Visit note: injection moulding shop with 1,800 kN machines

The customer takes mouldings out by hand and wants it automated. They need a three-axis take-out robot with a tilting wrist, standing on the moulding machine, with its own guard and a belt conveyor. We expect to build 300 a year. It is a mid-priced industrial product.

**The work**
- 8 kg including the gripper, with the load's centre up to 100 mm off the tool face.
- It grips at the mould's centre, 1,450 mm above the floor, with the tool face upright. It lays parts flat on the belt beside the machine.
- At most 2.5 s from starting into the open mould to being clear of it. It repeats within 0.5 mm.
- Mouldings up to 400 mm wide and 200 mm high. They are collected at a height of 1.0 to 1.35 m.
- Three shifts, in a dry hall.

**The place**
- Fixed platen: top 1,880 mm above the floor, with four M16 threads on 120 x 622 mm. Tie bars are 570 mm apart.
- A crane passes at 4.0 m. The aisle starts 2.0 m from the machine's centre line.
- Everything we add weighs under 500 kg.
- The machine supplies 230 V, 24 V and air at 6 bar, and speaks EUROMAP 67.

**People**
- Setters climb in to clear dropped parts. They need an opening of at least 850 x 800 mm and a floor that bears 100 kg.
- Nobody may reach moving parts from outside (ISO 13857).
- If power fails, the arm must not drop and the part must not fall.

**The maker**
A builder of moulding automation. Its mill travels about 1.5 m, and there is no money for casting or press tools.

The designer's answer:

**Getting in between the tie bars**

The tie bars leave 570 mm. An arm from the side would have to draw back across the strip beside the machine where the belt and the setters need room. From above the way is free, so I put a beam across the machine on the fixed platen. A carriage traverses on it, a cantilever points toward the clamp, a slide demoulds along the cantilever, and an upright arm dives from the slide.

With the tool face turned upright, its centre starts 2,193 mm above the floor. The mould's centre at 1,450 mm asks for 743 mm of dive; I give 850. From the mould's centre to the belt is 1,105 mm, and the traverse is 1,300. Demoulding gets 400 mm.

The arm can be one piece or telescopic. One piece must be at least the stroke plus its two guide blocks: 850 + 267 = 1,117 mm. I make it 1,205. Raised, it ends at 3.52 m, under the 4.0 m crane. A telescope would be lower, but it needs a second rail and belt on the axis that accelerates hardest, so it loses.

**A beam that hangs out 1.15 m**

The pedestal can only stand on the platen, so the beam projects 1,155 mm toward the aisle. I estimate carriage, slide, arm and load at 85 kg. Counting only a 162 x 150 mm box with 6 mm walls, I = 12.7 million mm4. With 830 N at 900 mm, aluminium sags 830 x 900³ / (3 x 69,000 x 12.7 million) = 0.2 mm. That sag repeats, so it can be taught out.

A steel tube would be stiffer, but would need rail pads, shoulders and a rack ledge welded on. An extrusion in 6063-T6 brings all of them in its section, and 300 beams a year are 567 m of it. The beam is 1,890 mm long, beyond the mill, so its seats are ground. The cantilever (1,020 mm) and the arm are extrusions too, and both fit the mill.

The pedestal is welded from laser-cut S235 and faced afterwards, so welding distortion is cut away.

Two size 20 rails, 184 mm apart, carry the carriage. With the slide fully out, about 38 kg hangs some 610 mm beyond the front rail: 373 x 610 / 184 = 1.2 kN of lift on the rear rail, shared by two blocks. Each rail lies against a machined shoulder. One row of blocks is screwed against its datum and the other tightened once it has found its place.

**Three drives**

| Axis | Motor | Drive | Rated force |
|---|---|---|---|
| Traverse | 750 W, 7:1 | pinion, 20 mm radius | 2.39 x 7 x 0.92 / 0.020 = 770 N |
| Demoulding | 400 W, 7:1 | AT5 belt, 25 mm | 1.27 x 7 x 0.92 / 0.0207 = 395 N |
| Entry | 750 W, 4:1 | AT5 belt, 32 mm | 2.39 x 4 x 0.92 / 0.0207 = 425 N |

Peak force is three times rated.

The traverse uses a rack, which sits beside the beam and can be oiled by a felt pad. One pin in its middle fixes it lengthwise, and its M6 screws sit in 7 mm holes, because aluminium grows more than steel. The drive plate shifts half a millimetre to set the backlash.

Over the mould I don't want an oiled rack. The other two axes are omega drives: the belt lies clamped at both ends, and motor, pulley and two idlers ride on the slide. Each belt is drawn tight by two screws at one end.

The loaded arm is about 20 kg. Lifting it at 15 m/s² takes 20 x 24.8 = 496 N, over the rated force but well under the 1,275 N peak. At 3 m/s the motor turns 3 / 0.13 x 4 x 60 = 5,540 rpm, under its 6,000. A 750 mm dive then takes 0.75 / 3 + 3 / 15 = 0.45 s. Demoulding 100 mm at 10 m/s² takes 0.2 s and 380 N. In and out, with 0.3 s for gripping, comes to 1.6 s.

The arm's 3.2 N m spring brake holds 3.2 x 4 / 0.0207 = 620 N against a weight of 200 N. If the arm still falls its full stroke, it brings 20 x 9.81 x 0.885 = 174 J to a 210 J shock absorber. That is a mean of 7 kN on the ear of the arm's cap, so the cap is 19 mm plate on four M6 screws of class 12.9. That is meant to save the arm, though ear and screws must still be calculated for the absorber's peak force. It doesn't save a setter underneath, and that need is missed: a spring-closed clamp between the two guide blocks must grip the arm's rail, at whatever height it stands, when door or gate is opened. The blocks leave 113 mm between them, but from the rail's middle to the drive housing there are only 32 mm, and the clamp would cover the six screws that hold the guide bar. A clamp that fits, its air and another way to fasten the bar have still to be worked out.

**The wrist**

It only needs two positions, so a servo would be wasted mass at the arm's end. A 50 mm air cylinder swings the flap through 90 degrees on a 40 mm lever and presses it against a stop screw at either end, which takes the play out of the pins. Upright, the cylinder pushes 1,178 N on an effective 27.8 mm: 33 N m. The load asks 8 x 24.8 x 0.15 = 30 N m. A larger bore would add margin, but also weight in front of the arm. Check valves in the elbows hold the wrist when the air is vented. The ejectors stay on the air supply during a stop, so the part stays gripped. Their suction valves stand open without current, because valves that need current to suck would let the part fall in a power cut. Non-return valves keep the vacuum for a while if the air fails too.

**Nine lines to a moving carriage**

The lines start at one plug box on the beam's far end, and run through an energy chain to a tower on the carriage. Those for the slide and the arm go on in two 34 mm hoses. A thin mast steadies the hoses. A second chain serves the arm. Valves and terminals sit in a cabinet on the cantilever, near the axes they serve. A safety switch reports the raised arm independently of the encoder.

**Guard, door and belt**

With no press tools, the guard is laser-cut, folded sheet, mostly 1.9 mm steel, with polycarbonate panes. Their holes are 1.5 mm over the screw, so they can grow with heat. The door slides, because a hinged one would swing into the aisle. Open, it leaves about 950 mm at its narrowest and 926 mm from the floor's lip to the rail. A magnetic lock holds it shut without current.

Square tubes of 30 x 1.5 mm stiffen the floor. One alone under 1,000 N bends at 1,000 x 732 / 4 / 1,464 = 125 MPa, just over half of S235's yield.

The belt is 450 mm wide and its surface lies at 1,209 mm. The exit leaves 259 mm above it. From the hood's mouth to a moulding in the gripper is about 1.7 m, twice an arm's reach, but the exit is high enough to crawl through.

**Building and reaching it again**

Pedestal and beam go on first, then the carriage with the cantilever already pinned to it, then the slide from the cantilever's open end. The demoulding belt, the cabinet and the cable tower follow. Only then is the arm lowered into its blocks and given its belt and wrist, and the chains go in. The guard goes round it last. The wrist cylinder hangs in front of the arm and comes off without touching the belt.

**Check against the brief**

- Payload of 8 kg at 100 mm: to be tested. With a full 6 bar in the cylinder it is 33 N m against 30, but the flap's own weight and any pressure lost on the way come out of that margin. On weaker air the lift must be slowed.
- Mould centre: met, with 107 mm to spare. Laying flat on the belt: met if gripper and part together are at least 116 mm deep, because the tool face stops that far above the belt; a shallower pair drops the part the rest of the way, and needs a longer gripper.
- 2.5 s in the mould: 1.6 s calculated, to be tested.
- Repeating within 0.5 mm: to be tested.
- Mouldings 400 x 200 mm: met (450 mm belt, 259 mm exit). Collecting height: met, 1,209 mm.
- Crane at 4.0 m: met, 3.56 m with the raised arm's stop fully pressed in. Aisle at 2.0 m: met, 1.75 m.
- Under 500 kg: estimated at 390 kg (robot 180, guard 170, conveyor 40), to be weighed.
- Opening 850 x 800 mm: met at the door's frame, but missed right behind it. The conveyor's end stands about 335 mm from the door post and leaves about 440 mm of clear floor, so a setter steps in beside the belt and reaches the rest over it. The conveyor and its pan must be made to slide 850 - 335 = 515 mm toward the exit on fixed stands, the front one set back beyond the uncovered floor, because the floor's ribs would bar its way. That takes free room at the exit, which the customer has to confirm, and more ribs under setter and stand. The guides, a catch and the drum motor's moving cable have still to be worked out. Floor for 100 kg: the ribs hold by calculation, but the front lip, which carries their ends across the door opening, must be calculated too; then the whole floor is to be load-tested.
- Platen threads: met, four M16 screws on 120 x 622 mm. Supplies and signals: the amplifiers and the safety controller that use them must stand in the machine's own cabinet and aren't part of this build, so this is to be tested on the machine. The customer has to be asked whether that cabinet has room.
- ISO 13857: the tightest place is the 18 mm slot between plug box and back panel, where 20 mm is the limit. To be confirmed on the first machine. The exit is missed: its 259 mm exceed the 180 mm above which a slot lets a whole body in. It needs an interlocked flap or a light curtain, not yet designed.
- Power failure: the arm is held by its brake and the wrist by its valves. The ejectors suck without current, so the part is held as long as the air lasts. If the air fails too, only the non-return valves keep the vacuum; how long they hold the part is to be tested.
- Setter under the arm: missed. The brake holds the arm through its belt, and if that breaks, the arm can fall its full stroke. The clamp that must grip its rail has still to be worked out.
- Three shifts in a dry hall: not shown. The life of belts, guides, gearboxes and energy chains has to be calculated from the customer's cycle time.
- Mid-priced: not costed. Parts, work and extrusion dies have to be priced before release.

Two more points remain. Traverse and demoulding have no holding brake; their motors only brake electrically. How far they run on in a power cut, with the arm between the tie bars, is open and must be calculated before release. And the arm switch looks at aluminium, so it must be set to 0.8 mm with a feeler gauge.

The model below still lacks the arm's clamp, the sliding conveyor and the exit's flap or light curtain. All three must be in before it is released.

design.py (build123d, millimetres) builds the pieces and their assembly, and ends with product, the parts list, where each made piece names the folder of its shop programs. Its other words: bodies: what moves as one, the first standing still; joins: how the copies of a body hold; joints: a tree, each at 0 in the pose drawn; stops: copies that meet at the end of a range; loops: pins that close a linkage; couples: gears, screws, belts and cables; cables: drawn only; order: each copy with the way it comes from, and how far; show: about six seconds of the product at work; stands: false if it is held, hung or bolted down; mounted: what a wall, door or bench holds; part_of: the larger machine; yearly: how many are made in a year; spec: the ratings, loads, sizes and flows of such a product; drives: what moves each axis; tools: tool points with their payload. Part 1 of 6:

FILE: design.py
"""Three-axis take-out robot for 8 kg with wrist, compact guard and belt conveyor, on its injection moulding machine."""

import math
from collections import Counter
from functools import cache

from build123d import *


# x runs along the machine toward the clamp, y across it, z up. The origin lies on the floor, under the middle of the
# fixed platen's mould face. The maker's axes are Z (traverse, along y), X (demoulding), Y (entry, upright) and C (wrist).
# A pair of sizes is (from, to). Each piece is built about its own origin, or about the datum of its link.
PX, NX, PY, NY, UP, DOWN = (1, 0, 0), (-1, 0, 0), (0, 1, 0), (0, -1, 0), (0, 0, 1), (0, 0, -1)
BOTH = (-1, 1)

# ---------------------------------------------------------------- axes
STROKE_Z, STROKE_X, STROKE_Y, WRIST_SWING, DOOR_TRAVEL = 1300, 400, 850, 90, 989
PAYLOAD_KG = 8
OVERRUN = 10  # from a working end to its buffer
X_BACK_OVERRUN = 5  # this buffer stops the slide before the lowered arm's chain comes to the beam

# ---------------------------------------------------------------- stock and screws
SHEET, BEND_R = 1.9, 2.5
HEAVY_SHEET, HEAVY_R = 3.04, 4
PLATE_5, PLATE_6, PLATE_8, PLATE_10, PLATE_13, PLATE_16, PLATE_19 = 4.76, 6.35, 7.94, 9.53, 12.7, 15.88, 19.05
PLATE_R = 8
PANE, LEAD_IN = 5, 0.3
DOWEL, STOP_DOWEL, SHORT_DOWEL, POST_DOWEL, PRESS, SLIP = (10, 30), (6, 20), (5, 16), (3, 16), -0.03, 0.03  # ISO 2338, and what their holes are reamed under or over
PITCH = {3: 0.5, 4: 0.7, 5: 0.8, 6: 1, 8: 1.25, 10: 1.5, 12: 1.75, 16: 2}
CORE = {3: 2.5, 4: 3.3, 5: 4.2, 6: 5, 8: 6.8, 10: 8.5, 12: 10.2, 16: 14}
CLEAR = {3: 3.4, 4: 4.5, 5: 5.5, 6: 6.6, 8: 9, 12: 13.5, 16: 17.5}
COARSE = {5: 5.8, 6: 7}  # ISO 273 coarse, for long rows of screws
COUNTERBORE = {4: 8, 5: 10, 6: 11, 8: 15}
CAP_HEAD = {3: (5.5, 2.5), 4: (7, 3), 5: (8.5, 4), 6: (10, 5), 8: (13, 6), 12: (18, 10), 16: (24, 14)}  # ISO 4762: head, key
BUTTON_HEAD = {4: (7.6, 2.2, 2.5), 5: (9.5, 2.75, 3), 6: (10.5, 3.3, 4), 8: (14, 4.4, 5)}  # ISO 7380: head, height, key
NUT = {5: (8, 4.7), 6: (10, 5.2), 8: (13, 6.8), 12: (18, 10.8), 16: (24, 14.8)}  # ISO 4032: flats, height
LOCK_NUT = {5: (7.5, 6.4, 6.2), 6: (9.4, 8, 7)}  # ISO 7040: collar at its foot and its top, height
WASHER = {5: (10, 5.3, 1), 6: (12, 6.4, 1.6)}  # ISO 7089: outside, bore, thickness
CLINCH = {4: (5.4, 7.9, 2), 5: (6.4, 8.7, 2), 6: (8.7, 11, 4)}  # shank, body, height

# ---------------------------------------------------------------- moulding machine
PLATEN_TOP, PLATEN_BACK, MACHINE_AXIS = 1880, -200, 1450
TIE_BAR_D, TIE_BAR_GAP = 75, 570
HOST_Y, HOST_END, HOUSING_X = (-706, 489), 2524, 1100
BED_X, BED_HALF, BED_Z, SILL_TOP = (-2490, 2060), 450, (100, 940), 1057
INJECTION_X, INJECTION_Y, INJECTION_Z = (-2281, -1111), (-380, 420), (1159, 1657)
HOST_FEET = [(x, s * 390, 0) for x in (-1361, -213, 1958) for s in BOTH]
LAMP_AT, LAMP_D, LAMP_TIER = (2457, 400), 72, 62

# ---------------------------------------------------------------- pedestal and beam
FOOT_X, FOOT_HALF = (-195, -5), 340
HEAD_X, HEAD_Y = (-232, -40), (-290, 240)
WALL_X, WALL_Y = (-195, -45), (-237, 208)
WINDOWS_X, WINDOWS_Y, FOOT_WAIST = [(-175, -135), (-105, -65)], (-210, 190), 30  # the plates are cut out where they carry nothing
HEAD_GROOVES, HEAD_GROOVE = (-75, 30, 135), (8, 2)
STRUT_Y, STRUT_LEAN = (-68, 48), 65
BEAM_Y, BEAM_Z, TUBE_X, DECK_X, DECK_UNDER = (-1445, 445), (2150, 2300), (-217, -55), (-275, -23), 2258
DECK, BEAM_WALLS = BEAM_Z[1], (6, 8, 27)  # sides and floor, top, and the two corners that are screwed down
PEDESTAL_Z = (PLATEN_TOP + PLATE_16, BEAM_Z[0] - PLATE_16)
RAIL_PITCH = 60  # rails and rack are bought with every hole within 0.25 of its place; the blocks come preloaded, in matched pairs
RAIL_20 = dict(width=20, height=17.5, under_head=9, screw=5, hole=6)  # ISO 12090 size 20
RAIL_15 = dict(width=15, height=12.5, under_head=8, screw=4, hole=4.5)  # size 15, low series
BLOCK_20 = dict(width=44, length=77, height=30, lift=4.6, holes=(36, 32))
BLOCK_15 = dict(width=34, length=57, height=24, lift=4.5, holes=(26, 26))
Z_RAIL_X, Z_RAIL_LENGTH, Z_RAIL_HOLES = (-246, -62), 1840, 31
Z_RAIL_MID = sum(BEAM_Y) / 2
SHOULDER, RELIEF, SEAT_STOCK = (6, 3), (3, 1), 1  # the ridge that a rail or block lies against, the groove at its foot, and what is milled off an extruded seat
MODULE, PINION_TEETH, BACKLASH = 2, 20, 0.1  # rack drive
RACK_SIDE, RACK_TEETH, RACK_LEDGE, RACK_PAST = 24, 228, DECK - 4, 11
LEDGE, RACK_SCREW_X = (17, 22), DECK_X[0] - 9  # the rack's ledge: wide, deep
PINION_R, RACK_PITCH = MODULE * PINION_TEETH / 2, math.pi * MODULE
RACK_LINE = DECK_X[0] - RACK_SIDE + MODULE
PINION_AT = (RACK_LINE - PINION_R, 170)
RACK_Y = (PINION_AT[1] + (RACK_PAST + 0.5 - RACK_TEETH) * RACK_PITCH, PINION_AT[1] + (RACK_PAST + 0.5) * RACK_PITCH)
Z_BUFFER, Z_BUFFER_AT = (50, 80), (-60, 2350)  # the carriage brings 110 J at full speed
END_WINDOW_X, END_WINDOW_Z, END_COVER_LAP = (-178, -102), (2182, 2258), 15
END_SCREWS = [(-200, 2163), (-72, 2163), (-204, 2279), (-64, 2279)]
END_COVER_SCREWS = [(x + s * 8, z + t * 8) for x, s in zip(END_WINDOW_X, BOTH) for z, t in zip(END_WINDOW_Z, BOTH)]
PLUG_BOX_X, PLUG_BOX_Y, PLUG_BOX_Z = (-240, -21), (BEAM_Y[1] + PLATE_13, 528), (2030, 2345)
PLUG_BOX_ENTRY, TIE_COMB, EARTH_AT = ((-210, -110), (2304, 2332)), ((-208, -86), 28, (2256, 2271)), (-140, 2165)
PLUG_AT, PLUG_FLANGE, PLUG_WINDOW, PLUG_HOLES = (PLUG_BOX_X[0], 490, 2120), (43, 140, 4), (35, 108), (32, 130)  # size 24B
EARTH_LUG = (12, 0.8, 22)  # eye, thickness, reach

# ---------------------------------------------------------------- energy chains
Z_CHAIN = dict(pitch=56, radius=130, height=35, width=104, links=23, reach=-650)
Y_CHAIN = dict(pitch=50, radius=85, height=36, width=70, links=16, reach=411)
CHAIN_END, CHAIN_FOOT, CHAIN_END_HOLES, CHAIN_FLOOR_HOLES = 60, 6, (30, 50), [(40, s * 22) for s in BOTH]
Z_CHAIN_AT = (-160, -760, DECK + CHAIN_FOOT + Z_CHAIN["height"] / 2)
TRAY_HALF, TRAY_LIP, DUCT_HEIGHT, DUCT_FLANGE = 58, 14, 36, 22

# ---------------------------------------------------------------- carriage and cantilever
CARRIAGE_X, CARRIAGE_Y, CARRIAGE_Z, ARCH = (-298, -27), (-55, 355), (DECK + BLOCK_20["height"], 2370), 2345
CARRIAGE_TOP = CARRIAGE_Z[1]
Z_BLOCK_Y = (-10, 300)
Z_DRIVE_X, Z_DRIVE_HALF, Z_PLATE_Z = (-382, -252), 72, (2406, 2426)
Z_GEAR = dict(d=80, nose=90, nose_length=30, flange=118, flange_length=7, circle=109, output=63, recess=31.5, output_circle=50, length=125)
MOTOR_80 = dict(flange=80, pilot=70, circle=90, screw=6, shaft=19, shaft_length=40, key=6, length=178)
MOTOR_72 = dict(flange=72, pilot=60, circle=75, screw=5, shaft=14, shaft_length=30, key=5, length=162)
MOTOR_60 = dict(flange=60, pilot=50, circle=70, screw=4, shaft=14, shaft_length=30, key=5, length=110)
ADAPTER, MOTOR_FLANGE = 24, 8
RATIO_Z, RATIO_X, RATIO_Y = 7, 7, 4
GUIDE_Z, CANTILEVER_X, CANTILEVER_Y, CANTILEVER_HALF = 2465, (-215, 805), (245, 335), 95
RECESS_STEP, RECESS_FLOOR = 262, 279.5
X_RAIL_Z, X_RAIL_LENGTH, X_RAIL_HOLES, X_RAIL_MID = 82, 820, 14, 390
CAP_SCREWS = [(y, s * 87) for y in (279, 303) for s in BOTH]
X_STOP, X_STOP_X, X_STOP_Z, X_STOP_HOLES = (75, 36, 24), (70, 695), 44, (30, 62)
BUFFER, BUFFER_HEIGHT = (30, 40), 21  # the slide brings 35 J at full speed
OILER, OILER_Y = 20, (112, 142)
TOWER_X = (-216, -100)
TOWER_SIDE = [(30, CARRIAGE_TOP), (30, 2630), (118, 2771), (229, 2751), (229, CARRIAGE_TOP)]
TOWER_FRONT, TOWER_BACK, TOWER_FOOT = TOWER_SIDE[0][0], TOWER_SIDE[3][0], 26
HOSE_D, HOSE_SPACING, GLAND_LENGTH, GLAND_THREAD = 34, 46, 50, 32
TOWER_GLAND_X, MAST_X, MAST_D = -140, -190, 16
MAST_POST, TOWER_ENTRY = (32, 40), ((-192, -128), (2640, 2690))
HOSE_CLAMP_AT, HOSE_CLAMP_LEAN, HOSE_CLAMP_ARM, HOSE_CLAMP_HEIGHT = (-97, 208, 3295), 18, 45, 36
CABINET_X, CABINET_Y, CABINET_Z = (-400, -100), (290, 440), (2720, 3070)
CABINET_POSTS = [(-272, 3026), (-305, 2874), (-369, 2844), (-130, 2759)]
CABINET_POST_D, HANDLE_D = 12, 22
STAND_X, STAND_Y = (-215, -100), (252, 300, 400)
BOARD, BOARD_HOLES, BOARD_AT, STANDOFF = (120, 90, 1.6), (110, 80), (-185, 2975), 8
BOARD_TERMINALS = {"supply": (38, -45), "sensors": (-28, -45), "valves": (32, 45), "ejector 1": (-39, 45), "ejector 2": (-17, 45)}
VALVES_AT, VALVES = (-205, 2810), (110, 60, 70)
EJECTORS_AT, EJECTOR = [(-370, 2975), (-335, 2975)], (20, 60, 90)
TERMINALS_AT, TERMINALS = (-195, 2885), (150, 45, 45)
DUMP_AT, DUMP = (-335, 2785), (60, 60, 80)
DISTRIBUTOR_AT, DISTRIBUTOR = (-350, 2900), (60, 25, 20)

# ---------------------------------------------------------------- belt drives of X and Y
BELT, X_BELT_WIDTH, Y_BELT_WIDTH, BELT_PITCH = 2.5, 25, 32, 5  # AT5; between its clamps a belt is drawn without teeth
TOOTH_TIP, TOOTH_HEIGHT, TOOTH_FLANK, TOOTH_PLAY = 2.5, 1.2, 25, 0.1  # ISO 17396 AT5
PULLEY_TEETH, PULLEY_D, IDLER_D, IDLER_WIDTH, IDLER_GAP = 26, 40, 40, 42, 46
PULLEY_PITCH_R = PULLEY_TEETH * BELT_PITCH / math.tau
IDLER_SPREAD = (PULLEY_D + IDLER_D) / 2 + BELT
IDLER_BEARING, IDLER_COLLAR = (12, 28, 8), 16  # 6001
ANCHOR, TAKE_UP = (70, 60, 12), 8
ANCHOR_DRAW, ANCHOR_SCREWS = 12, [(x, s * 22) for x in (17, 55) for s in BOTH]
GEAR_60 = dict(d=60, pilot=40, circle=52, screw=5, neck=34, neck_length=18, shaft=16, shaft_length=44, key=5, length=47)  # the output bearing sits in the neck, next to the belt
GEAR_80 = dict(d=80, pilot=60, circle=70, screw=6, neck=46, neck_length=19, shaft=20, shaft_length=45, key=6, length=60)
MOTOR_PLATE, PULLEY_WEB, KEY_LENGTH = 12, 6, 22
X_BELT_Y = RECESS_FLOOR - ANCHOR[2]
X_IDLER_Y, X_PULLEY_AT = X_BELT_Y - BELT - IDLER_D / 2, (180, 170)

# ---------------------------------------------------------------- slide
SLIDE_Y = (CANTILEVER_Y[0] - BLOCK_15["height"] - 20, CANTILEVER_Y[0] - BLOCK_15["height"])
SLIDE_X, SLIDE_HALF, X_BLOCK_X = (14, 258), 103, (48, 225)
GUIDE_BAR_Y, GUIDE_BAR_HALF, Y_BLOCK_Z = (SLIDE_Y[0] - 25, SLIDE_Y[0]), (26, 145), 95
ARM_SIDE, ARM_Z = 60, (2290, 3495)
ARM_AT = (54, GUIDE_BAR_Y[0] - BLOCK_20["height"] - ARM_SIDE / 2)
ARM_X, ARM_Y = [(c - ARM_SIDE / 2, c + ARM_SIDE / 2) for c in ARM_AT]
Y_BELT_X = ARM_X[1] + ANCHOR[2]
Y_IDLER_X, Y_PULLEY_X = Y_BELT_X + BELT + IDLER_D / 2, 195
HOUSING_SPAN, HOUSING_HALF, HOUSING_R, HOUSING_FLOOR = (86, 245), 64, 12, 135
HOUSING_FRONT, POCKET_HALF, X_POCKET_FLOOR = HOUSING_FLOOR - IDLER_GAP, 27, 139
X_LEDGE = GUIDE_Z + IDLER_GAP / 2
IDLER_BRACKET, IDLER_BRIDGE = (65, 33, 36), 14
ARM_SWITCH_AT, SWITCH_GAP = (93, GUIDE_Z - 125), 0.8  # it sees the aluminium of the lower belt clamp
ABSORBER = dict(d=25, pitch=1.5, stroke=25, button=(16, 8), body=105, nut=(30, 8))  # the loaded arm brings 110 J at full speed, and 174 J if it falls
ABSORBERS_AT = [(120, 170, ARM_Z[0] + OVERRUN), (103, 166, ARM_Z[1] - STROKE_Y - OVERRUN)]  # their buttons, which the wrist post and the arm cap meet
CHAIN_FACE = ARM_Y[0] - PLATE_8
Y_CHAIN_AT = (190, CHAIN_FACE - Y_CHAIN["width"] / 2, 2709)
BOX_X, BOX_Z, BOX_SPACER = (80, 240), (2560, 2767), 16
BOX_SIDE = [(3, 2622), (3, 2777), (100, 2777), (253, 2738), (253, 2572), (45, 2572)]
BOX_GLAND_X = 195
BOX_ENTRY, ENTRY_R = ((159, 211), (2582, 2628)), 12

# ---------------------------------------------------------------- arm and wrist
Y_RAIL_HOLES, ARM_CORNER, ARM_CAP = 20, 23, PLATE_19
ARM_VOID = (26, 21, 11)  # half width, half depth, corner
SHOE_X, SHOE_Z, ARM_INLET, ARM_OUTLET_Z = (2, 44), (2953, 3101), (35, 2995), 2510
WRIST_Y, PIVOT, LEVER = ARM_AT[1], (86, 2225), 40
LEVER_PIN, LEVER_END = ((PIVOT[0] - LEVER * math.cos(math.radians(WRIST_SWING / 2)), PIVOT[1] - s * LEVER * math.sin(math.radians(WRIST_SWING / 2))) for s in BOTH)
PIN_D, BUSH_D, BOSS_R, POST_HALF, POST_CHEEK, WRIST_FLANGE = 12, 15, 14, 38, 10, 12
LUG_INSIDE, LUGS, FLAP_FLOOR = POST_HALF + 1.1, (16, 8), PIVOT[1] - BOSS_R - 3
FLAP_Y = (WRIST_Y - LUG_INSIDE - LUGS[0], WRIST_Y + LUG_INSIDE + LUGS[1])
CLIP_GROOVE, EYE_WIDTH, EYE_COLLAR = (10, 1.3), 16, 2  # DIN 6799 size 10
CYLINDER_EYE, CYLINDER_Y = (62, 2453), FLAP_Y[0] - EYE_COLLAR - 0.1 - EYE_WIDTH / 2
PISTON_D, ROD_D, CYLINDER_STROKE, CYLINDER_SIDE, CYLINDER_BODY, CYLINDER_PORTS = 50, 16, 60, 66, (27, 132), (36, 123)  # measured down from its eye
ELBOW_PORT, PILOT_PORT, PILOT_TUBE = (20, 17), (18, 8), 4  # reach and height of an elbow's ports
DAMPER = dict(d=14, pitch=1.5, length=85, nut=(19, 6), radius=32)  # the wrist's two stop screws
DAMPERS_AT = [(PIVOT[0] - DAMPER["radius"], WRIST_Y, FLAP_FLOOR), (PIVOT[0] + DAMPER["radius"], WRIST_Y, PIVOT[1] + BOSS_R)]
POST_END, TUBE_WINDOW = 132, ((29, 41), (WRIST_Y - 12, WRIST_Y + 12))
TOOL_SIDE, TOOL_Z, TOOL_HOLES, TOOL_DOWELS = 80, (2175, 2187), 56, [(30, 0), (-12, -30)]
TOOL_PORTS, SOCKET_D, SOCKET_PITCH = [(ARM_AT[0] - 30, WRIST_Y + v, TOOL_Z[1]) for v in (-14, 0, 14)], 10, 1  # vacuum, vacuum, signals

# ---------------------------------------------------------------- guard, door and conveyor
GUARD_X, GUARD_Y, GUARD_Z = (PLATEN_BACK, 2210), (-1450, HOST_Y[0]), (940, 2000)
FRONT, ROOF = GUARD_Y[0], GUARD_Z[1]
FLOOR_LIP, POST_WIDTH, TUNNEL_X, ROOF_X, GUARD_FLANGE = 60, 105, 1014, 1300, 48
ANGLE_Z, HOOD_EAR = (GUARD_Z[0] + FLOOR_LIP + 2, ROOF - 8), 26
GROMMET, LID_ENTRY, CABINET_ENTRY = 40, (105, 2520), ((-292, -220), (312, 384))
FLOOR_SCREW_Z, FLOOR_ENTRY = GUARD_Z[0] + 35, (60, GUARD_Y[1] - 60)
FLOOR_RIB, FLOOR_RIBS_X, LEG_PLATE = (30, 1.5), (-50, 130, 300, 485, 630, 1870, 2025), (100, 18)  # ribs where a setter kneels, and beside each stand
FILLER_LAP, FILLER_GAP, RIM_MOUNT, RIM_FLOAT = 50, 4, (25, 20), 4
RIM_X, RIM_FRONT, RIM_Z, RIM_SCREW_Z = (-334, 1344), -1745, (2132, 2216), 2197
PANEL_TOP, PANEL_JOINT, STRIP_TOP, STRIP_SCREW_Z, CLIP_Z, CLIP = 2630, -690, 2071, 2043, 2588, (44, 32)
STRIP_FOOT, BACK_STRIP_Y, BACK_STRIP_X = 40, 555, (-200, 1240)
LEFT_WALL_X, LEFT_WALL_Y, LEFT_WALL_TOP, LEFT_PANEL_Z = -425, (-1350, 430), 2396, (2345, 2715)
CORNER_POST_FOOT = 2240
LEFT_PANEL_END, TONGUE_SLOPE = BACK_STRIP_Y - 15, 60  # the tongue that shuts the left wall's far end
DOOR_X, DOOR_Z, DOOR_FACE, DOOR_DEPTH = (-95, 1126), (930, 1997), -1500, 44
WINDOW_X, WINDOW_Z, GRIP_X, GRIP_Z = (40, 958), (1098, 1826), (-84, 17), (1325, 1645)
PANE_BACK, GRIP_FLOOR = DOOR_FACE + SHEET + PANE, DOOR_FACE + 74
DOOR_SCREW_X, DOOR_SCREW_Z, ROSETTE = (-62, 513, 1088), (966, 1958), (28, 2.5)
DOOR_RAIL_D, DOOR_RAIL_AT, HOLDER = 20, (-1477, 1936), 44
HOLDER_HALF, HOLDER_NOSE, HOLDER_GROOVES, HOLDER_GROOVE, SUPPORT_Z = 24, 15, (-8, 8), (4, 2), (-34, 14)
HOLDER_X = (DOOR_X[0] - HOLDER / 2, 1040, DOOR_X[1] + DOOR_TRAVEL + HOLDER / 2)
CHANNEL_LIP, DOOR_SHOE_X = -1466, (1030, 1080)
BUTTON_X, BUTTON_Z = -159, (1121, 1069, 1017)
LOCK, LOCK_Z, LOCK_HOLES, ARMATURE_HOLES = (40, 170, 40), 1238, 140, 110
LOCK_PLATE_X = DOOR_X[0] + SHEET
LOCK_X, ARMATURE_Y = LOCK_PLATE_X - 1.5 * LOCK[0], FRONT + SHEET + 22
LEGS, LEG, LEG_Z, SLEEVE, SLEEVE_Z = [(-155, -1425), (2185, -1425)], 40, 300, 50, (51, 495)
LEG_BOLT_Z, SLEEVE_WALL = (376, 465), 4.76
CONVEYOR_Y, CONVEYOR_HALF, CONVEYOR_BELT = -1105, 232, (450, 2)
ROLLER_X, ROLLER_Z, ROLLER_D = (285, 2512), 1167, 80
SIDE_RAIL, SIDE_RAIL_X = (40, 77), (335, 2462)
RAIL_ROWS = (-16, 16)
CHEEK_HOLES, STANDS_X, STAND_LENGTH = [(x, z) for x in (90, 160) for z in RAIL_ROWS], (557, 1950), 110
CHEEK_LENGTH, TAIL_TRAVEL = 190, (-8, 16)
JACK_SIDE, JACK_LENGTH, JACK_AXIS, JACK_SCREW = 12, 46, 6.5, 40
JACK_X = ROLLER_X[0] + CHEEK_LENGTH - TAIL_TRAVEL[0] + JACK_SIDE / 2
CLIP_X, CABLE_CLIP = (2090, 2250), (19, 11)
PAN_X, PAN_Z = (280, 2195), (1096, 1123)
OUTLET_Y, OUTLET_Z, HOOD_END, HOOD_DEPTH = (-1353, -857), (1090, 1468), 2375, 255
JUNCTION_AT, JUNCTION, START_BOX_AT, START_BOX = (-1392, 1156), (95, 70, 108), (-1368, 1045), (78, 72, 80)

# ---------------------------------------------------------------- datums of the links
PEDESTAL, BEAM, CARRIAGE = (0, 0, PLATEN_TOP), (Z_CHAIN_AT[0], Z_RAIL_MID, DECK), (Z_CHAIN_AT[0], 150, CARRIAGE_TOP)
SLIDE, ARM, WRIST = (0, SLIDE_Y[0], GUIDE_Z), (*ARM_AT, ARM_Z[0]), (PIVOT[0], WRIST_Y, PIVOT[1])
GUARD, DOOR, CONVEYOR = (GUARD_X[0], FRONT, GUARD_Z[0]), (DOOR_X[0], DOOR_FACE, DOOR_Z[0]), (ROLLER_X[0], CONVEYOR_Y, ROLLER_Z)


# ================================================================ features
ADD, CUT = Mode.ADD, Mode.SUBTRACT


def section_plane(axis, at):
    """The plane axis = at, and the axis."""
    return {"x": (Plane.YZ.offset(at), PX), "y": (Plane.XZ.offset(-at), PY), "z": (Plane.XY.offset(at), UP)}[axis]


def about(datum):
    """Puts the piece's origin on this datum of its link."""
    return Locations(-Vector(datum))


def around(middle, half):
    return (middle - half, middle + half)


def row(middle, pitch, count):
    return [middle + (k - (count - 1) / 2) * pitch for k in range(count)]


def ring(circle, start=45):
    """Four places on a bolt circle."""
    return [(circle / 2 * math.cos(math.radians(start + 90 * k)), circle / 2 * math.sin(math.radians(start + 90 * k))) for k in range(4)]


def corners(a, b, radius=0):
    return [(a[0], b[0], radius), (a[1], b[0], radius), (a[1], b[1], radius), (a[0], b[1], radius)]


def frame(origin, z=UP, x=None):
    return Plane(origin, x_dir=x, z_dir=z).location if x else Plane(origin, z_dir=z).location


def spot(place, *point):
    return (place * Pos(*point)).position


def heading(place, way):
    return spot(place, *way) - place.position


def outline(plane, points, *voids):
    """A sketch through points (u, v), or (u, v, radius) where the corner is rounded, less its voids."""
    with BuildSketch(plane) as sketch:
        for loop in (points, *voids):
            mode, ends = ADD if loop is points else CUT, []
            if not any(p[2:] and p[2] for p in loop):
                Polygon(*(p[:2] for p in loop), align=None, mode=mode)
                continue
            for before, here, after in zip([loop[-1], *loop], loop, [*loop[1:], loop[0]]):
                p, radius = Vector(here[:2]), here[2] if len(here) > 2 else 0
                a, b = (Vector(before[:2]) - p).normalized(), (Vector(after[:2]) - p).normalized()
                half = math.radians(a.get_angle(b)) / 2
                back = radius / math.tan(half)
                ends.append((p + a * back, p + (a + b).normalized() * (radius / math.sin(half) - radius), p + b * back) if radius else (p, None, p))
            with BuildLine():
                for (start, crown, end), following in zip(ends, [*ends[1:], ends[0]]):
                    if crown is not None:
                        ThreePointArc(start, crown, end)
                    if (following[0] - end).length > 1e-6:
                        Line(end, following[0])
            make_face(mode=mode)
    return sketch.sketch


def prism(axis, points, span, mode=ADD, voids=()):
    """Extrudes an outline along x (points are y, z), y (x, z) or z (x, y)."""
    plane, way = section_plane(axis, min(span))
    add(extrude(outline(plane, points, *voids), abs(span[1] - span[0]), dir=way, mode=Mode.PRIVATE), mode=mode)


def block(x, y, z, mode=ADD):
    with Locations((sum(x) / 2, sum(y) / 2, sum(z) / 2)):
        Box(*(abs(b - a) for a, b in (x, y, z)), mode=mode)


def rods(points, way, d, length, mode=ADD):
    with Locations(*(frame(p, way) for p in points)):
        Cylinder(d / 2, length, align=(Align.CENTER, Align.CENTER, Align.MIN), mode=mode)


def drill(points, way, d, depth):
    rods(points, way, d, depth, CUT)


def tap(points, way, d, depth):
    """Blind threads, with the drilled hole three pitches deeper."""
    drill(points, way, d, depth)
    drill(points, way, CORE[d], depth + 3 * PITCH[d])


def turned(profile, mode=ADD):
    """Revolves points (radius, z) about z."""
    add(revolve(outline(Plane.XZ, profile), Axis.Z, mode=Mode.PRIVATE), mode=mode)


def ream(points, way, d, depth):
    """Reamed or bored seats, with a lead-in."""
    with Locations(*(frame(p, way) for p in points)):
        turned([(0, 0), (d / 2 + LEAD_IN, 0), (d / 2, LEAD_IN), (d / 2, depth), (0, depth)], CUT)


def hexagon(flats):
    return [(flats / math.sqrt(3) * math.cos(k * math.pi / 3), flats / math.sqrt(3) * math.sin(k * math.pi / 3)) for k in range(6)]


def left_of(a, b):
    along = (Vector(b[:2]) - Vector(a[:2])).normalized()
    return Vector(-along.Y, along.X)


def bent(points, t=SHEET, r=BEND_R):
    """The section of a bent sheet whose one face runs through points, with the metal on its left."""
    near, far = [], []
    for k, p in enumerate(points):
        a = left_of(*points[max(k - 1, 0):][:2])
        b = left_of(*points[min(k, len(points) - 2):][:2])
        turn, q = a.cross(b).Z, Vector(p) + (a + b) * (t / (1 + a.dot(b)))
        near.append((*p, r + t if turn > 1e-6 else r if turn < -1e-6 else 0))
        far.append((q.X, q.Y, r if turn > 1e-6 else r + t if turn < -1e-6 else 0))
    return near + far[::-1]


def tray(axis, face, toward, points, flanges, t=SHEET, r=BEND_R):
    """A sheet in the plane axis = face, its metal toward +1 or -1, with square flanges on edges of its outline.
    flanges: {edge: height, or (height, set back at its start, at its end)}; a negative height folds it the other way."""
    plane, way = section_plane(axis, face)
    inside, count = Vector(way) * toward, len(points)
    edges = list(zip(points, [*points[1:], points[0]]))
    sense = math.copysign(1, sum(a[0] * b[1] - b[0] * a[1] for a, b in edges))
    inward = [left_of(a, b) * sense for a, b in edges]
    base = []
    for k, p in enumerate(points):
        (a, u), (b, v) = [(inward[i], (r + t) * (i in flanges)) for i in ((k - 1) % count, k)]
        base.append((p[0] + (u * b.Y - v * a.Y) / a.cross(b).Z, p[1] + (v * a.X - u * b.X) / a.cross(b).Z))
    prism(axis, base, (face, face + toward * t))
    for k, flange in flanges.items():
        height, *back = flange if isinstance(flange, tuple) else (flange, *(t * ((k + s) % count in flanges) for s in BOTH))
        a, b = (plane.from_local_coords(base[i % count]) for i in (k, k + 1))
        along, out = (b - a).normalized(), plane.origin - plane.from_local_coords(inward[k])
        rise = inside if height > 0 else -inside
        root = Plane(a + along * back[0] + inside * t * (height < 0), x_dir=out, z_dir=out.cross(rise))
        section = outline(root, bent([(0, 0), (r + t, 0), (r + t, abs(height))], t, r))
        add(extrude(section, (b - a).length - sum(back), dir=along, mode=Mode.PRIVATE))


def threads(points, way, d, depth, pitch=None, male=False):
    return [{"male": male, "d": d, "pitch": pitch or PITCH[d], "from": Vector(p), "to": Vector(p) + Vector(way) * depth} for p in points]


class Screws:
    """A set of like screws: where their heads bear, the way they go in, and the grip before the thread.
    nut: a "Nut" on the far side of the grip, a "Lock nut" and washer on a pane, or a "Clinch nut" pressed into its last sheet."""

    sets, count = [], Counter()

    def __init__(self, head, d, length, way, seats, grip, nut=None):
        self.d, self.length, self.way, self.grip = d, length, Vector(way), grip
        self.seats = [Vector(p) for p in seats]
        self.piece, self.nut = f"{head} screw M{d}x{length}", nut and f"{nut} M{d}"
        self.copies, self.nuts = self.numbered(self.piece), self.numbered(self.nut) if nut else []
        self.washer, self.washers = (f"Washer M{d}", self.numbered(f"Washer M{d}")) if nut == "Lock nut" else (None, [])
        Screws.sets.append(self)

    def numbered(self, piece):
        Screws.count[piece] += len(self.seats)
        return [f"{piece}-{Screws.count[piece] - k}" for k in reversed(range(len(self.seats)))]

    def at(self, depth):
        return [p + self.way * depth for p in self.seats]

    def clear(self, sunk=0, d=None):
        """Clearance holes, and counterbores that reach sunk above the seats."""
        drill(self.seats, self.way, d or CLEAR[self.d], self.grip)
        if sunk:
            drill(self.seats, -self.way, COUNTERBORE[self.d], sunk)

    def tap(self, through=0):
        if through:
            drill(self.at(self.grip), self.way, self.d, through)
        else:
            tap(self.at(self.grip), self.way, self.d, math.ceil(self.length - self.grip + 2 * PITCH[self.d]))

    def clinch(self):
        drill(self.seats, self.way, CLINCH[self.d][0], self.grip)

    def threads(self):
        return threads(self.at(self.grip), self.way, self.d, math.ceil(self.length - self.grip + 2 * PITCH[self.d]))


def lap(way, seats, d=6, length=12):
    """Button screws through one sheet into clinch nuts in the next."""
    return Screws("Button", d, length, way, seats, 2 * SHEET, "Clinch nut")


def to_host(way, seats):
    return Screws("Host button", 8, 16, way, seats, SHEET)


def to_pane(way, seats, d=6):
    return Screws("Button", d, {5: 16, 6: 18}[d], way, seats, SHEET + PANE, "Lock nut")


def root(function, low, high):
    for _ in range(26):
        middle = (low + high) / 2
        low, high = (low, middle) if function(middle) > 0 else (middle, high)
    return middle


@cache
def chain_pose(pitch, radius, links, reach):
    """The pins of an energy chain that leaves its fixed end along u, turns over, and ends at u = reach; and its links' headings."""
    def track(s, run):
        turn = min(max(s - run, 0) / radius, math.pi)
        return (min(s, run) + radius * math.sin(turn) - max(s - run - math.pi * radius, 0), radius * (1 - math.cos(turn)))

    def pins(run):
        s, found = 0, [(0, 0)]
        for _ in range(links):
            s = root(lambda t: math.dist(track(t, run), found[-1]) - pitch, s + 0.99 * pitch, s + 1.1 * pitch)
            found.append(track(s, run))
        return found

    found = pins(root(lambda run: pins(run)[-1][0] - reach, 0, links * pitch - math.pi * radius))
    return found, [math.degrees(math.atan2(abs(b[1] - a[1]), b[0] - a[0])) for a, b in zip(found, found[1:])]


def chain_places(chain, start):
    """Each link's place, and last the moving end's."""
    pins, angles = chain_pose(chain["pitch"], chain["radius"], chain["links"], chain["reach"])
    return [start * Pos(u, 0, v) * Rot(0, -angle, 0) for (u, v), angle in zip(pins, [*angles, 180])]


def chain_bends(chain, moved):
    angles = chain_pose(chain["pitch"], chain["radius"], chain["links"], chain["reach"] + moved)[1]
    return [b - a for a, b in zip([0, *angles], angles)]


def roof_places(side, edge, x, offsets):
    """Places on a sloping flange, square to it, at offsets from its middle."""
    a, b = (Vector(x, *side[k]) for k in (edge, edge + 1))
    along = (b - a).normalized()
    return [frame((a + b) / 2 + along * s, Vector(PX).cross(along), PX) for s in offsets]


# ================================================================ places of the repeated pieces
END_PLATES = [Pos(0, y, 0) for y in (BEAM_Y[0] - PLATE_13, BEAM_Y[1])]
Z_RAILS = [frame((x, Z_RAIL_MID, DECK), UP, PY) for x in Z_RAIL_X]
X_RAILS = [frame((X_RAIL_MID, CANTILEVER_Y[0], GUIDE_Z + s * X_RAIL_Z), NY, PX) for s in BOTH]
Y_RAIL = frame((ARM_AT[0], ARM_Y[1], sum(ARM_Z) / 2), PY, UP)
Z_BLOCKS = [frame((x, y, DECK), UP, PY) for x in Z_RAIL_X for y in Z_BLOCK_Y]
X_BLOCKS = [frame((x, CANTILEVER_Y[0], GUIDE_Z + s * X_RAIL_Z), NY, PX) for x in X_BLOCK_X for s in BOTH]
Y_BLOCKS = [frame((ARM_AT[0], ARM_Y[1], GUIDE_Z + s * Y_BLOCK_Z), PY, UP) for s in BOTH]
Z_BUFFERS = [frame((Z_BUFFER_AT[0], y, Z_BUFFER_AT[1]), way) for y, way in zip(BEAM_Y, (PY, NY))]
CANTILEVER_CAPS = [Pos(x, 0, GUIDE_Z) for x in (CANTILEVER_X[0] - PLATE_13, CANTILEVER_X[1])]
X_STOPS = [frame((x, RECESS_STEP, GUIDE_Z + X_STOP_Z), NY, way) for x, way in zip(X_STOP_X, (NX, PX))]
X_BUFFERS = [p * frame((0, 0, BUFFER_HEIGHT), NX) for p in X_STOPS]
ABSORBERS = [frame(at, (0, 0, -s), PX) for at, s in zip(ABSORBERS_AT, BOTH)]
ABSORBER_SEATS = [frame((*at[:2], GUIDE_Z + s * HOUSING_HALF), (0, 0, s), PX) for at, s in zip(ABSORBERS_AT, BOTH)]
ANCHORS = [frame((CANTILEVER_X[0], RECESS_FLOOR, GUIDE_Z), NY, PX), frame((CANTILEVER_X[1] - TAKE_UP, RECESS_FLOOR, GUIDE_Z), NY, NX),
           frame((ARM_X[1], ARM_AT[1], ARM_Z[0]), PX, UP), frame((ARM_X[1], ARM_AT[1], ARM_Z[1] - TAKE_UP), PX, DOWN)]
IDLERS = [*(frame((X_PULLEY_AT[0] + s * IDLER_SPREAD, X_IDLER_Y, X_LEDGE - IDLER_GAP), UP, PX) for s in BOTH),
          *(frame((Y_IDLER_X, HOUSING_FRONT, GUIDE_Z + s * IDLER_SPREAD), PY, PX) for s in BOTH)]
IDLER_BEARINGS = [p * Pos(0, 0, z) for p in IDLERS for z in ((IDLER_GAP - IDLER_WIDTH) / 2, (IDLER_GAP + IDLER_WIDTH) / 2 - IDLER_BEARING[2])]
Z_DRIVE = frame((*PINION_AT, Z_PLATE_Z[1]), UP, PX)
X_DRIVE = frame((*X_PULLEY_AT, X_LEDGE + MOTOR_PLATE), UP, PX)
Y_DRIVE = frame((Y_PULLEY_X, HOUSING_FRONT - MOTOR_PLATE, GUIDE_Z), NY, DOWN)
Z_MOTOR, X_MOTOR, Y_MOTOR = (p * Pos(0, 0, gear["length"] + ADAPTER) for p, gear in ((Z_DRIVE, Z_GEAR), (X_DRIVE, GEAR_60), (Y_DRIVE, GEAR_80)))
X_BELT_DEPTH, Y_BELT_DEPTH = X_DRIVE.position.Z - GUIDE_Z, ARM_AT[1] - Y_DRIVE.position.Y
Z_CHAIN_START, Y_CHAIN_START = frame(Z_CHAIN_AT, UP, NY), frame(Y_CHAIN_AT, NX, UP)
*Z_LINKS, Z_CHAIN_TIP = chain_places(Z_CHAIN, Z_CHAIN_START)
*Y_LINKS, Y_CHAIN_TIP = chain_places(Y_CHAIN, Y_CHAIN_START)
SHELF_Z = Z_CHAIN_AT[2] + 2 * Z_CHAIN["radius"] + Z_CHAIN["height"] / 2 + CHAIN_FOOT
GLANDS = [*roof_places(TOWER_SIDE, 2, TOWER_GLAND_X, around(0, HOSE_SPACING / 2)), *roof_places(BOX_SIDE, 2, BOX_GLAND_X, around(0, HOSE_SPACING / 2))]
MAST_FOOT = roof_places(TOWER_SIDE, 2, MAST_X, [0])[0]
HOSE_CLAMP = Pos(HOSE_CLAMP_AT) * Rot(0, HOSE_CLAMP_LEAN, 0)
MAST_PATH = [spot(MAST_FOOT, 0, 0, -22), spot(MAST_FOOT, 0, 0, 70), spot(HOSE_CLAMP, -HOSE_CLAMP_ARM, 0, -70), spot(HOSE_CLAMP, -HOSE_CLAMP_ARM, 0, HOSE_CLAMP_HEIGHT / 2)]
MAST_BEND_R, MAST_THREAD = 60, 45
MAST_POST_AT = (MAST_X, MAST_FOOT.position.Y)
BOARD_PLACE = frame((BOARD_AT[0], CABINET_Y[1] - STANDOFF, BOARD_AT[1]), NY, PX)
BOARD_SPOTS = [(s * BOARD_HOLES[0] / 2, t * BOARD_HOLES[1] / 2) for s in BOTH for t in BOTH]
CYLINDER_REACH = math.dist(CYLINDER_EYE, LEVER_PIN)
CYLINDER = frame((CYLINDER_EYE[0], CYLINDER_Y, CYLINDER_EYE[1]), (CYLINDER_EYE[0] - LEVER_PIN[0], 0, CYLINDER_EYE[1] - LEVER_PIN[1]),
                 (CYLINDER_EYE[1] - LEVER_PIN[1], 0, LEVER_PIN[0] - CYLINDER_EYE[0]))
ELBOWS = [CYLINDER * frame((0, -CYLINDER_SIDE / 2, -down), NY, (1, 0, 1)) for down in CYLINDER_PORTS]
WRIST_PIN = frame((PIVOT[0], sum(FLAP_Y) / 2, PIVOT[1]), PY, PX)
EYE_PINS = [frame((x, FLAP_Y[0], z), NY, PX) for x, z in (CYLINDER_EYE, LEVER_PIN)]
RIM_MOUNTS = [(x, RIM_FRONT + 50, RIM_Z[0] + SHEET) for x in END_WINDOW_X]
HOLDERS, RAIL_SUPPORT = [Pos(x, *DOOR_RAIL_AT) for x in HOLDER_X[::2]], Pos(HOLDER_X[1], *DOOR_RAIL_AT)
SLIDERS = [Pos(x, *DOOR_RAIL_AT) for x in DOOR_SCREW_X[::2]]
BUTTONS = [frame((BUTTON_X, FRONT, z), NY, PX) for z in BUTTON_Z]
CHEEKS = [frame((x, CONVEYOR_Y + s * (CONVEYOR_HALF + PLATE_8 / 2), ROLLER_Z), NY, way) for x, way in zip(ROLLER_X, (PX, NX)) for s in BOTH]
ROLLERS = [frame((x, CONVEYOR_Y, ROLLER_Z), PY, PX) for x in ROLLER_X]
JACKS = [frame((JACK_X, CONVEYOR_Y + s * CONVEYOR_HALF, ROLLER_Z), (0, s, 0), PX) for s in BOTH]
CABLE_CLIPS = [frame((x, CONVEYOR_Y + CONVEYOR_HALF, ROLLER_Z + RAIL_ROWS[1] - 2), PY, PX) for x in CLIP_X]
RIM_INSIDE = (RIM_X[0] + SHEET, RIM_X[1] - SHEET, RIM_FRONT + SHEET)
CORNER_CLIPS = [frame((RIM_INSIDE[0] + PANE, RIM_INSIDE[2] + PANE, CLIP_Z), UP, PX), frame((RIM_INSIDE[1] - PANE, RIM_INSIDE[2] + PANE, CLIP_Z), UP, PY)]


def block_holes(size):
    return [(s * size["holes"][0] / 2, t * size["holes"][1] / 2) for s in BOTH for t in BOTH]


def on_rails(places, size, count, length):
    return Screws("Cap", size["screw"], length, heading(places[0], DOWN), [spot(p, u, 0, size["under_head"]) for p in places for u in row(0, RAIL_PITCH, count)], size["under_head"])


def on_blocks(places, size, d, length):
    return Screws("Cap", d, length, heading(places[0], DOWN), [spot(p, *h, size["height"] + length - 5) for p in places for h in block_holes(size)], length - 5)


def on_motor(place, size):
    return Screws("Cap", size["screw"], 20, heading(place, DOWN), [spot(place, *h, MOTOR_FLANGE) for h in ring(size["circle"])], MOTOR_FLANGE)


def on_gearbox(place, size):
    grip = MOTOR_PLATE - size["screw"] - 0.5
    return Screws("Cap", size["screw"], 16, heading(place, UP), [spot(place, *h, -grip) for h in ring(size["circle"])], grip)


def on_anchor(place, cap, gap=0):
    """The four screws of a belt clamp, and the two that draw it toward its cap."""
    return (Screws("Button", 5, 20, heading(place, DOWN), [spot(place, *h, ANCHOR[2] + BELT + PLATE_6) for h in ANCHOR_SCREWS], BELT - TOOTH_HEIGHT + PLATE_6),
            Screws("Cap", 6, 40 if gap else 30, heading(place, PX), [spot(place, -cap - gap, s * ANCHOR_DRAW, ANCHOR[2] / 2) for s in BOTH], cap + gap))


def both_sides(half, make):
    """A set of screws on each side of the conveyor; make takes the way in and the y of the heads."""
    return [make((0, -s, 0), CONVEYOR_Y + s * half) for s in BOTH]


# ================================================================ fastenings
# Screws with a short grip, and those through a pane, which liquid locker would craze, have a nylon locking patch or a lock nut.
# The others on the robot and the conveyor go in with medium thread locker.
PLATEN_SCREWS = Screws("Host cap", 16, 40, DOWN, [(x, s * 311, PEDESTAL_Z[0]) for x in (-150, -30) for s in BOTH], PLATE_16)
BEAM_SCREWS = Screws("Cap", 12, 40, UP, [(x, y, PEDESTAL_Z[1]) for x in (-198, -74) for y in (-268, -190, -110, 160)], PLATE_16)
BEAM_DOWELS = [(-74, y, BEAM_Z[0]) for y in (-150, 120)]
Z_RAIL_SCREWS = on_rails(Z_RAILS, RAIL_20, Z_RAIL_HOLES, 20)
BEAM_BLANKS = Screws("Button", 5, 8, NX, [(TUBE_X[1], y, DECK_UNDER - 14) for y in row(-590, 400, 5)], 0)  # they blank the threads for the user's fittings
RACK_SCREWS = Screws("Cap", 6, 30, DOWN, [(RACK_SCREW_X, y, RACK_LEDGE + RACK_SIDE - 6.5) for y in row(sum(RACK_Y) / 2, 125, 12)], RACK_SIDE - 6.5)
RACK_DOWEL = [(RACK_SCREW_X, sum(RACK_Y) / 2, RACK_LEDGE)]  # the shoulder sets the rack across, and this one pin along, so the beam can grow toward both ends
END_PLATE_SCREWS = [Screws("Cap", 8, 30, (0, -s, 0), [(x, y + s * grip, z) for x, z in END_SCREWS], grip) for y, s, grip in zip(BEAM_Y, BOTH, (PLATE_13, PLATE_13 + SHEET))]
COVER_SCREWS = Screws("Button", 4, 12, PY, [(x, BEAM_Y[0] - PLATE_13 - PLATE_5, z) for x, z in END_COVER_SCREWS], PLATE_5)
COMB_SCREWS = Screws("Cap", 4, 20, NY, [(x, PLUG_BOX_Y[0] + SHEET + 10, z) for x, z in END_COVER_SCREWS[1::2]], SHEET + 10)
TRAY_SCREWS = Screws("Button", 4, 10, DOWN, [(Z_CHAIN_AT[0], y, DECK + SHEET) for y in row(-1115, 290, 3)], SHEET)
DUCT_SCREWS = Screws("Button", 4, 10, DOWN, [(Z_CHAIN_AT[0] + TRAY_HALF + 12, y, DECK + SHEET) for y in row(-125, 350, 4)], SHEET)
PLUG_BOX_SCREWS = [lap(DOWN, [(x, PLUG_BOX_Y[1] - 14, PLUG_BOX_Z[1] + SHEET) for x in row(sum(PLUG_BOX_X) / 2, 170, 2)], 4, 8),
                   lap(NX, [(PLUG_BOX_X[1] + SHEET, PLUG_BOX_Y[1] - 14, z) for z in row(sum(PLUG_BOX_Z) / 2, 240, 2)], 4, 8)]
PLUG_SCREWS = Screws("Cap", 4, 10, PX, [(PLUG_AT[0] - PLUG_FLANGE[2], PLUG_AT[1] + s * PLUG_HOLES[0] / 2, PLUG_AT[2] + t * PLUG_HOLES[1] / 2) for s in BOTH for t in BOTH],
                     PLUG_FLANGE[2] + SHEET, "Clinch nut")
BEAM_EARTH = Screws("Button", 6, 12, NY, [(EARTH_AT[0], PLUG_BOX_Y[0] + SHEET + EARTH_LUG[1], EARTH_AT[1])], EARTH_LUG[1] + SHEET)
Z_FIXED_SCREWS = Screws("Cap", 5, 16, DOWN, [spot(Z_CHAIN_START, -u, v, -Z_CHAIN["height"] / 2 + 2) for u, v in CHAIN_FLOOR_HOLES], CHAIN_FOOT + 2)
Z_MOVING_SCREWS = Screws("Cap", 5, 16, UP, [spot(Z_CHAIN_TIP, u, v, -Z_CHAIN["height"] / 2 + 2) for u, v in CHAIN_FLOOR_HOLES], CHAIN_FOOT + 2 + SHEET, "Clinch nut")

Z_FREE_SCREWS, Z_DATUM_SCREWS = (on_blocks(places, BLOCK_20, 5, 35) for places in (Z_BLOCKS[:2], Z_BLOCKS[2:]))
OILER_SCREWS = Screws("Cap", 5, 30, PX, [(CARRIAGE_X[0] - OILER, y, CARRIAGE_Z[0] + 12) for y in row(sum(OILER_Y) / 2, 14, 2)], OILER)
CANTILEVER_SCREWS = Screws("Cap", 8, 30, UP, [(x, y, ARCH + 9) for x in row(-152, 32, 3) for y in (277, 317)], CARRIAGE_TOP - ARCH - 9)
CANTILEVER_DOWELS = [(x, 291, CARRIAGE_TOP) for x in (-200, -136)]
MAST_POST_SCREWS = Screws("Cap", 6, 30, UP, [(MAST_POST_AT[0] + s * 8, MAST_POST_AT[1] + t * 12, ARCH + 8) for s in BOTH for t in BOTH], CARRIAGE_TOP - ARCH - 8)
X_RAIL_SCREWS = on_rails(X_RAILS, RAIL_15, X_RAIL_HOLES, 16)
CANTILEVER_CAP_SCREWS = [Screws("Cap", 6, 30, way, [(x, y, GUIDE_Z + z) for y, z in CAP_SCREWS], PLATE_13) for x, way in ((CANTILEVER_X[0] - PLATE_13, PX), (CANTILEVER_X[1] + PLATE_13, NX))]
X_STOP_SCREWS = [Screws("Cap", 6, 40, PY, [spot(p, u, 0, X_STOP[1] - 7) for u in X_STOP_HOLES], X_STOP[1] - 7) for p in X_STOPS]
X_STOP_DOWELS = [spot(p, sum(X_STOP_HOLES) / 2, 0, 0) for p in X_STOPS]
Z_DRIVE_SCREWS = Screws("Cap", 8, 70, DOWN, [(x, PINION_AT[1] + s * 62, Z_PLATE_Z[1]) for x in (-288, -264) for s in BOTH], Z_PLATE_Z[1] - CARRIAGE_TOP)
Z_GEAR_SCREWS = Screws("Cap", 5, 20, DOWN, [spot(Z_DRIVE, *h, Z_GEAR["flange_length"]) for h in ring(Z_GEAR["circle"], 0)], Z_GEAR["flange_length"])
PINION_FLANGE = (Z_PLATE_Z[1] - Z_GEAR["nose_length"] - 11, Z_PLATE_Z[1] - Z_GEAR["nose_length"] - 2)

PINION_SCREWS = Screws("Cap", 6, 20, UP, [(PINION_AT[0] + u, PINION_AT[1] + v, PINION_FLANGE[0]) for u, v in ring(Z_GEAR["output_circle"])], PINION_FLANGE[1] - PINION_FLANGE[0])
Z_MOTOR_SCREWS, X_MOTOR_SCREWS, Y_MOTOR_SCREWS = on_motor(Z_MOTOR, MOTOR_80), on_motor(X_MOTOR, MOTOR_60), on_motor(Y_MOTOR, MOTOR_72)
TOWER_SCREWS, LID_FOOT_SCREWS = (Screws("Button", 5, 12, DOWN, [(x, y, CARRIAGE_TOP + SHEET) for y in (60, 200)], SHEET) for x in (TOWER_X[1] + 15, TOWER_X[0] - 15))
LID_SCREWS = lap(PY, [(TOWER_X[0] + 17, TOWER_FRONT, z) for z in (2470, 2530)], 4, 8)
HOOD_SCREWS = [lap(way, [(x, y, SHELF_Z - 22) for y in (50, 72)], 4, 8) for x, way in ((TOWER_X[0] - SHEET, PX), (TOWER_X[1] + SHEET, NX))]
STAND_SCREWS = Screws("Cap", 6, 20, DOWN, [(x, STAND_Y[0] + 16, GUIDE_Z + CANTILEVER_HALF + PLATE_6) for x in row(sum(STAND_X) / 2 + 6, 32, 3)], PLATE_6)
CABINET_SCREWS = Screws("Button", 6, 16, UP, [(x, y, CABINET_Z[0] - PLATE_6) for x in (-195, -125) for y in (330, 385)], PLATE_6 + PLATE_5, "Clinch nut")
POST_SCREWS = Screws("Button", 5, 12, NY, [(x, CABINET_Y[1], z) for x, z in CABINET_POSTS], SHEET)
CABINET_LOCK_SCREWS = Screws("Button", 5, 16, PY, [(x, CABINET_Y[0] - ROSETTE[1], z) for x, z in CABINET_POSTS[:2]], ROSETTE[1] + SHEET)
CABINET_DOOR_SCREWS = Screws("Button", 5, 12, PY, [(x, CABINET_Y[0], z) for x, z in CABINET_POSTS[2:]], SHEET)
BOARD_SCREWS = Screws("Cap", 3, 6, PY, [spot(BOARD_PLACE, *h, BOARD[2]) for h in BOARD_SPOTS], BOARD[2])
FITTING_SCREWS = Screws("Button", 4, 10, NY, [*((x + s * 45, CABINET_Y[1], z) for x, z in (VALVES_AT, TERMINALS_AT) for s in BOTH),
                                              *((x, CABINET_Y[1], z + s * 30) for x, z in (*EJECTORS_AT, DUMP_AT) for s in BOTH),
                                              *((DISTRIBUTOR_AT[0] + s * 20, CABINET_Y[1], DISTRIBUTOR_AT[1]) for s in BOTH)], SHEET)

X_DATUM_SCREWS, X_FREE_SCREWS = (on_blocks(X_BLOCKS[k::2], BLOCK_15, 4, 16) for k in (0, 1))
X_DATUM_DOWELS = [(x, SLIDE_Y[1], GUIDE_Z - X_RAIL_Z + (BLOCK_15["width"] + STOP_DOWEL[0]) / 2) for x in X_BLOCK_X]  # the lower blocks lie against them
Y_BLOCK_SCREWS = on_blocks(Y_BLOCKS, BLOCK_20, 5, 20)
GUIDE_BAR_DOWELS = [(ARM_AT[0], SLIDE_Y[0], GUIDE_Z + z) for z in (-132, 56)]
GUIDE_BAR_SCREWS = Screws("Cap", 6, 30, PY, [(ARM_AT[0] + s * 14, GUIDE_BAR_Y[0] + 8, GUIDE_Z + z) for s in BOTH for z in (-48, 0, 48)], 17)
BRACKET_SCREWS, BRIDGE_SCREWS = (Screws("Cap", 6, 30, PY, [(X_PULLEY_AT[0] + s * 22, SLIDE_Y[0] + 8, z) for s in BOTH], 12)
                                 for z in (X_LEDGE + IDLER_BRACKET[2] / 2, X_LEDGE - IDLER_GAP - IDLER_BRIDGE / 2))
BRACKET_DOWEL = [(X_PULLEY_AT[0], SLIDE_Y[1], X_LEDGE + IDLER_BRACKET[2] / 2)]
HOUSING_SCREWS = Screws("Cap", 6, 25, NY, [(x, SLIDE_Y[1] - 8, GUIDE_Z + z) for x, z in ((104, 50), (104, -50), (165, -48), (236, -48))], 12)
HOUSING_DOWELS = [(x, SLIDE_Y[0], GUIDE_Z + z) for x, z in ((104, 0), (228, -12))]
X_IDLER_SCREWS = Screws("Cap", 8, 80, UP, [spot(p, 0, 0, -IDLER_BRIDGE) for p in IDLERS[:2]], IDLER_GAP + IDLER_BRIDGE)
Y_IDLER_SCREWS = Screws("Cap", 8, 70, PY, [spot(p, 0, 0, -MOTOR_PLATE) for p in IDLERS[2:]], IDLER_GAP + MOTOR_PLATE)
X_GEAR_SCREWS, Y_GEAR_SCREWS = on_gearbox(X_DRIVE, GEAR_60), on_gearbox(Y_DRIVE, GEAR_80)
X_PULLEY_SCREW, Y_PULLEY_SCREW = (Screws("Cap", g["screw"], 16, heading(p, UP), [spot(p, 0, 0, -g["shaft_length"] - PULLEY_WEB)], PULLEY_WEB) for p, g in ((X_DRIVE, GEAR_60), (Y_DRIVE, GEAR_80)))
X_PLATE_SCREWS = Screws("Cap", 5, 25, DOWN, [spot(X_DRIVE, s * 36, t * 16, 0) for s in BOTH for t in BOTH], MOTOR_PLATE)
Y_PLATE_SCREWS = Screws("Cap", 6, 20, PY, [(Y_PULLEY_X + s * 37, HOUSING_FRONT - 5.5, GUIDE_Z + t * 48) for s in BOTH for t in BOTH], 5.5)
BOX_SCREWS = Screws("Cap", 5, 45, DOWN, [(Y_PULLEY_X + s * 22, y, BOX_Z[0] + HEAVY_SHEET) for s in BOTH for y in (97, 123)], BOX_Z[0] + HEAVY_SHEET - GUIDE_Z - HOUSING_HALF)
BOX_COVER_SCREWS = Screws("Button", 4, 8, NX, [(BOX_X[1], y, z) for y, z in ((148, 2618), (148, 2716), (135, 2733))], SHEET + HEAVY_SHEET, "Clinch nut")
Y_FIXED_SCREWS = Screws("Cap", 4, 12, PY, [(Y_CHAIN_AT[0], CHAIN_FACE - 6, Y_CHAIN_AT[2] - u) for u in CHAIN_END_HOLES], 6 + HEAVY_SHEET, "Clinch nut")
Y_MOVING_SCREWS = Screws("Cap", 4, 12, PY, [(Y_CHAIN_TIP.position.X, CHAIN_FACE - 6, Y_CHAIN_TIP.position.Z - u) for u in CHAIN_END_HOLES], 6)

Y_RAIL_SCREWS = on_rails([Y_RAIL], RAIL_20, Y_RAIL_HOLES, 16)
ARM_BLANKS = Screws("Button", 4, 8, PY, [(ARM_AT[0] + ARM_CORNER, ARM_Y[0], z) for z in row(3130, 262, 3)], 0)  # they blank the threads for the user's line holders
ARM_CORNERS = [(ARM_AT[0] + s * ARM_CORNER, ARM_AT[1] + t * ARM_CORNER) for s in BOTH for t in BOTH]
ARM_CAP_SCREWS = Screws("Cap", 6, 40, DOWN, [(*c, ARM_Z[1] + ARM_CAP) for c in ARM_CORNERS], ARM_CAP)  # class 12.9, like the wrist post's: they take the shock absorbers' blows
WRIST_SCREWS = Screws("Cap", 5, 30, UP, [(*c, ARM_Z[0] - WRIST_FLANGE) for c in ARM_CORNERS], WRIST_FLANGE)
POST_DOWELS = [(ARM_AT[0] - 10, WRIST_Y + s * (ARM_VOID[1] + ARM_SIDE / 2) / 2, ARM_Z[0]) for s in BOTH]
CYLINDER_SCREWS = Screws("Cap", 5, 25, PY, [(ARM_AT[0] + s * 22, ARM_Y[0] - 13, CYLINDER_EYE[1] + z) for s in BOTH for z in (-5, 25)], 13)
SHOE_PLATE_SCREWS = Screws("Button", 5, 20, PY, [(ARM_X[0] + 8, CHAIN_FACE, z) for z in (SHOE_Z[0] - 16, ARM_INLET[1] + 41)], PLATE_8)
SHOE_SCREWS = Screws("Button", 4, 8, PY, [(SHOE_X[1] + 14, CHAIN_FACE - SHEET, z) for z in (SHOE_Z[0] + 20, SHOE_Z[1] - 20)], SHEET)
TOOL_SCREWS = Screws("Cap", 5, 16, UP, [(ARM_AT[0] + u, WRIST_Y + s * 16, TOOL_Z[0] + 6) for u in (0, 22) for s in BOTH], 6)
FLAP_DOWELS = [(ARM_AT[0] + 11, WRIST_Y + s * 30, TOOL_Z[1]) for s in BOTH]
CLAMP_SCREWS, DRAW_SCREWS = zip(*(on_anchor(p, cap, gap) for p, cap, gap in zip(ANCHORS, (PLATE_13, PLATE_13, WRIST_FLANGE, ARM_CAP), (0, TAKE_UP, 0, TAKE_UP))))
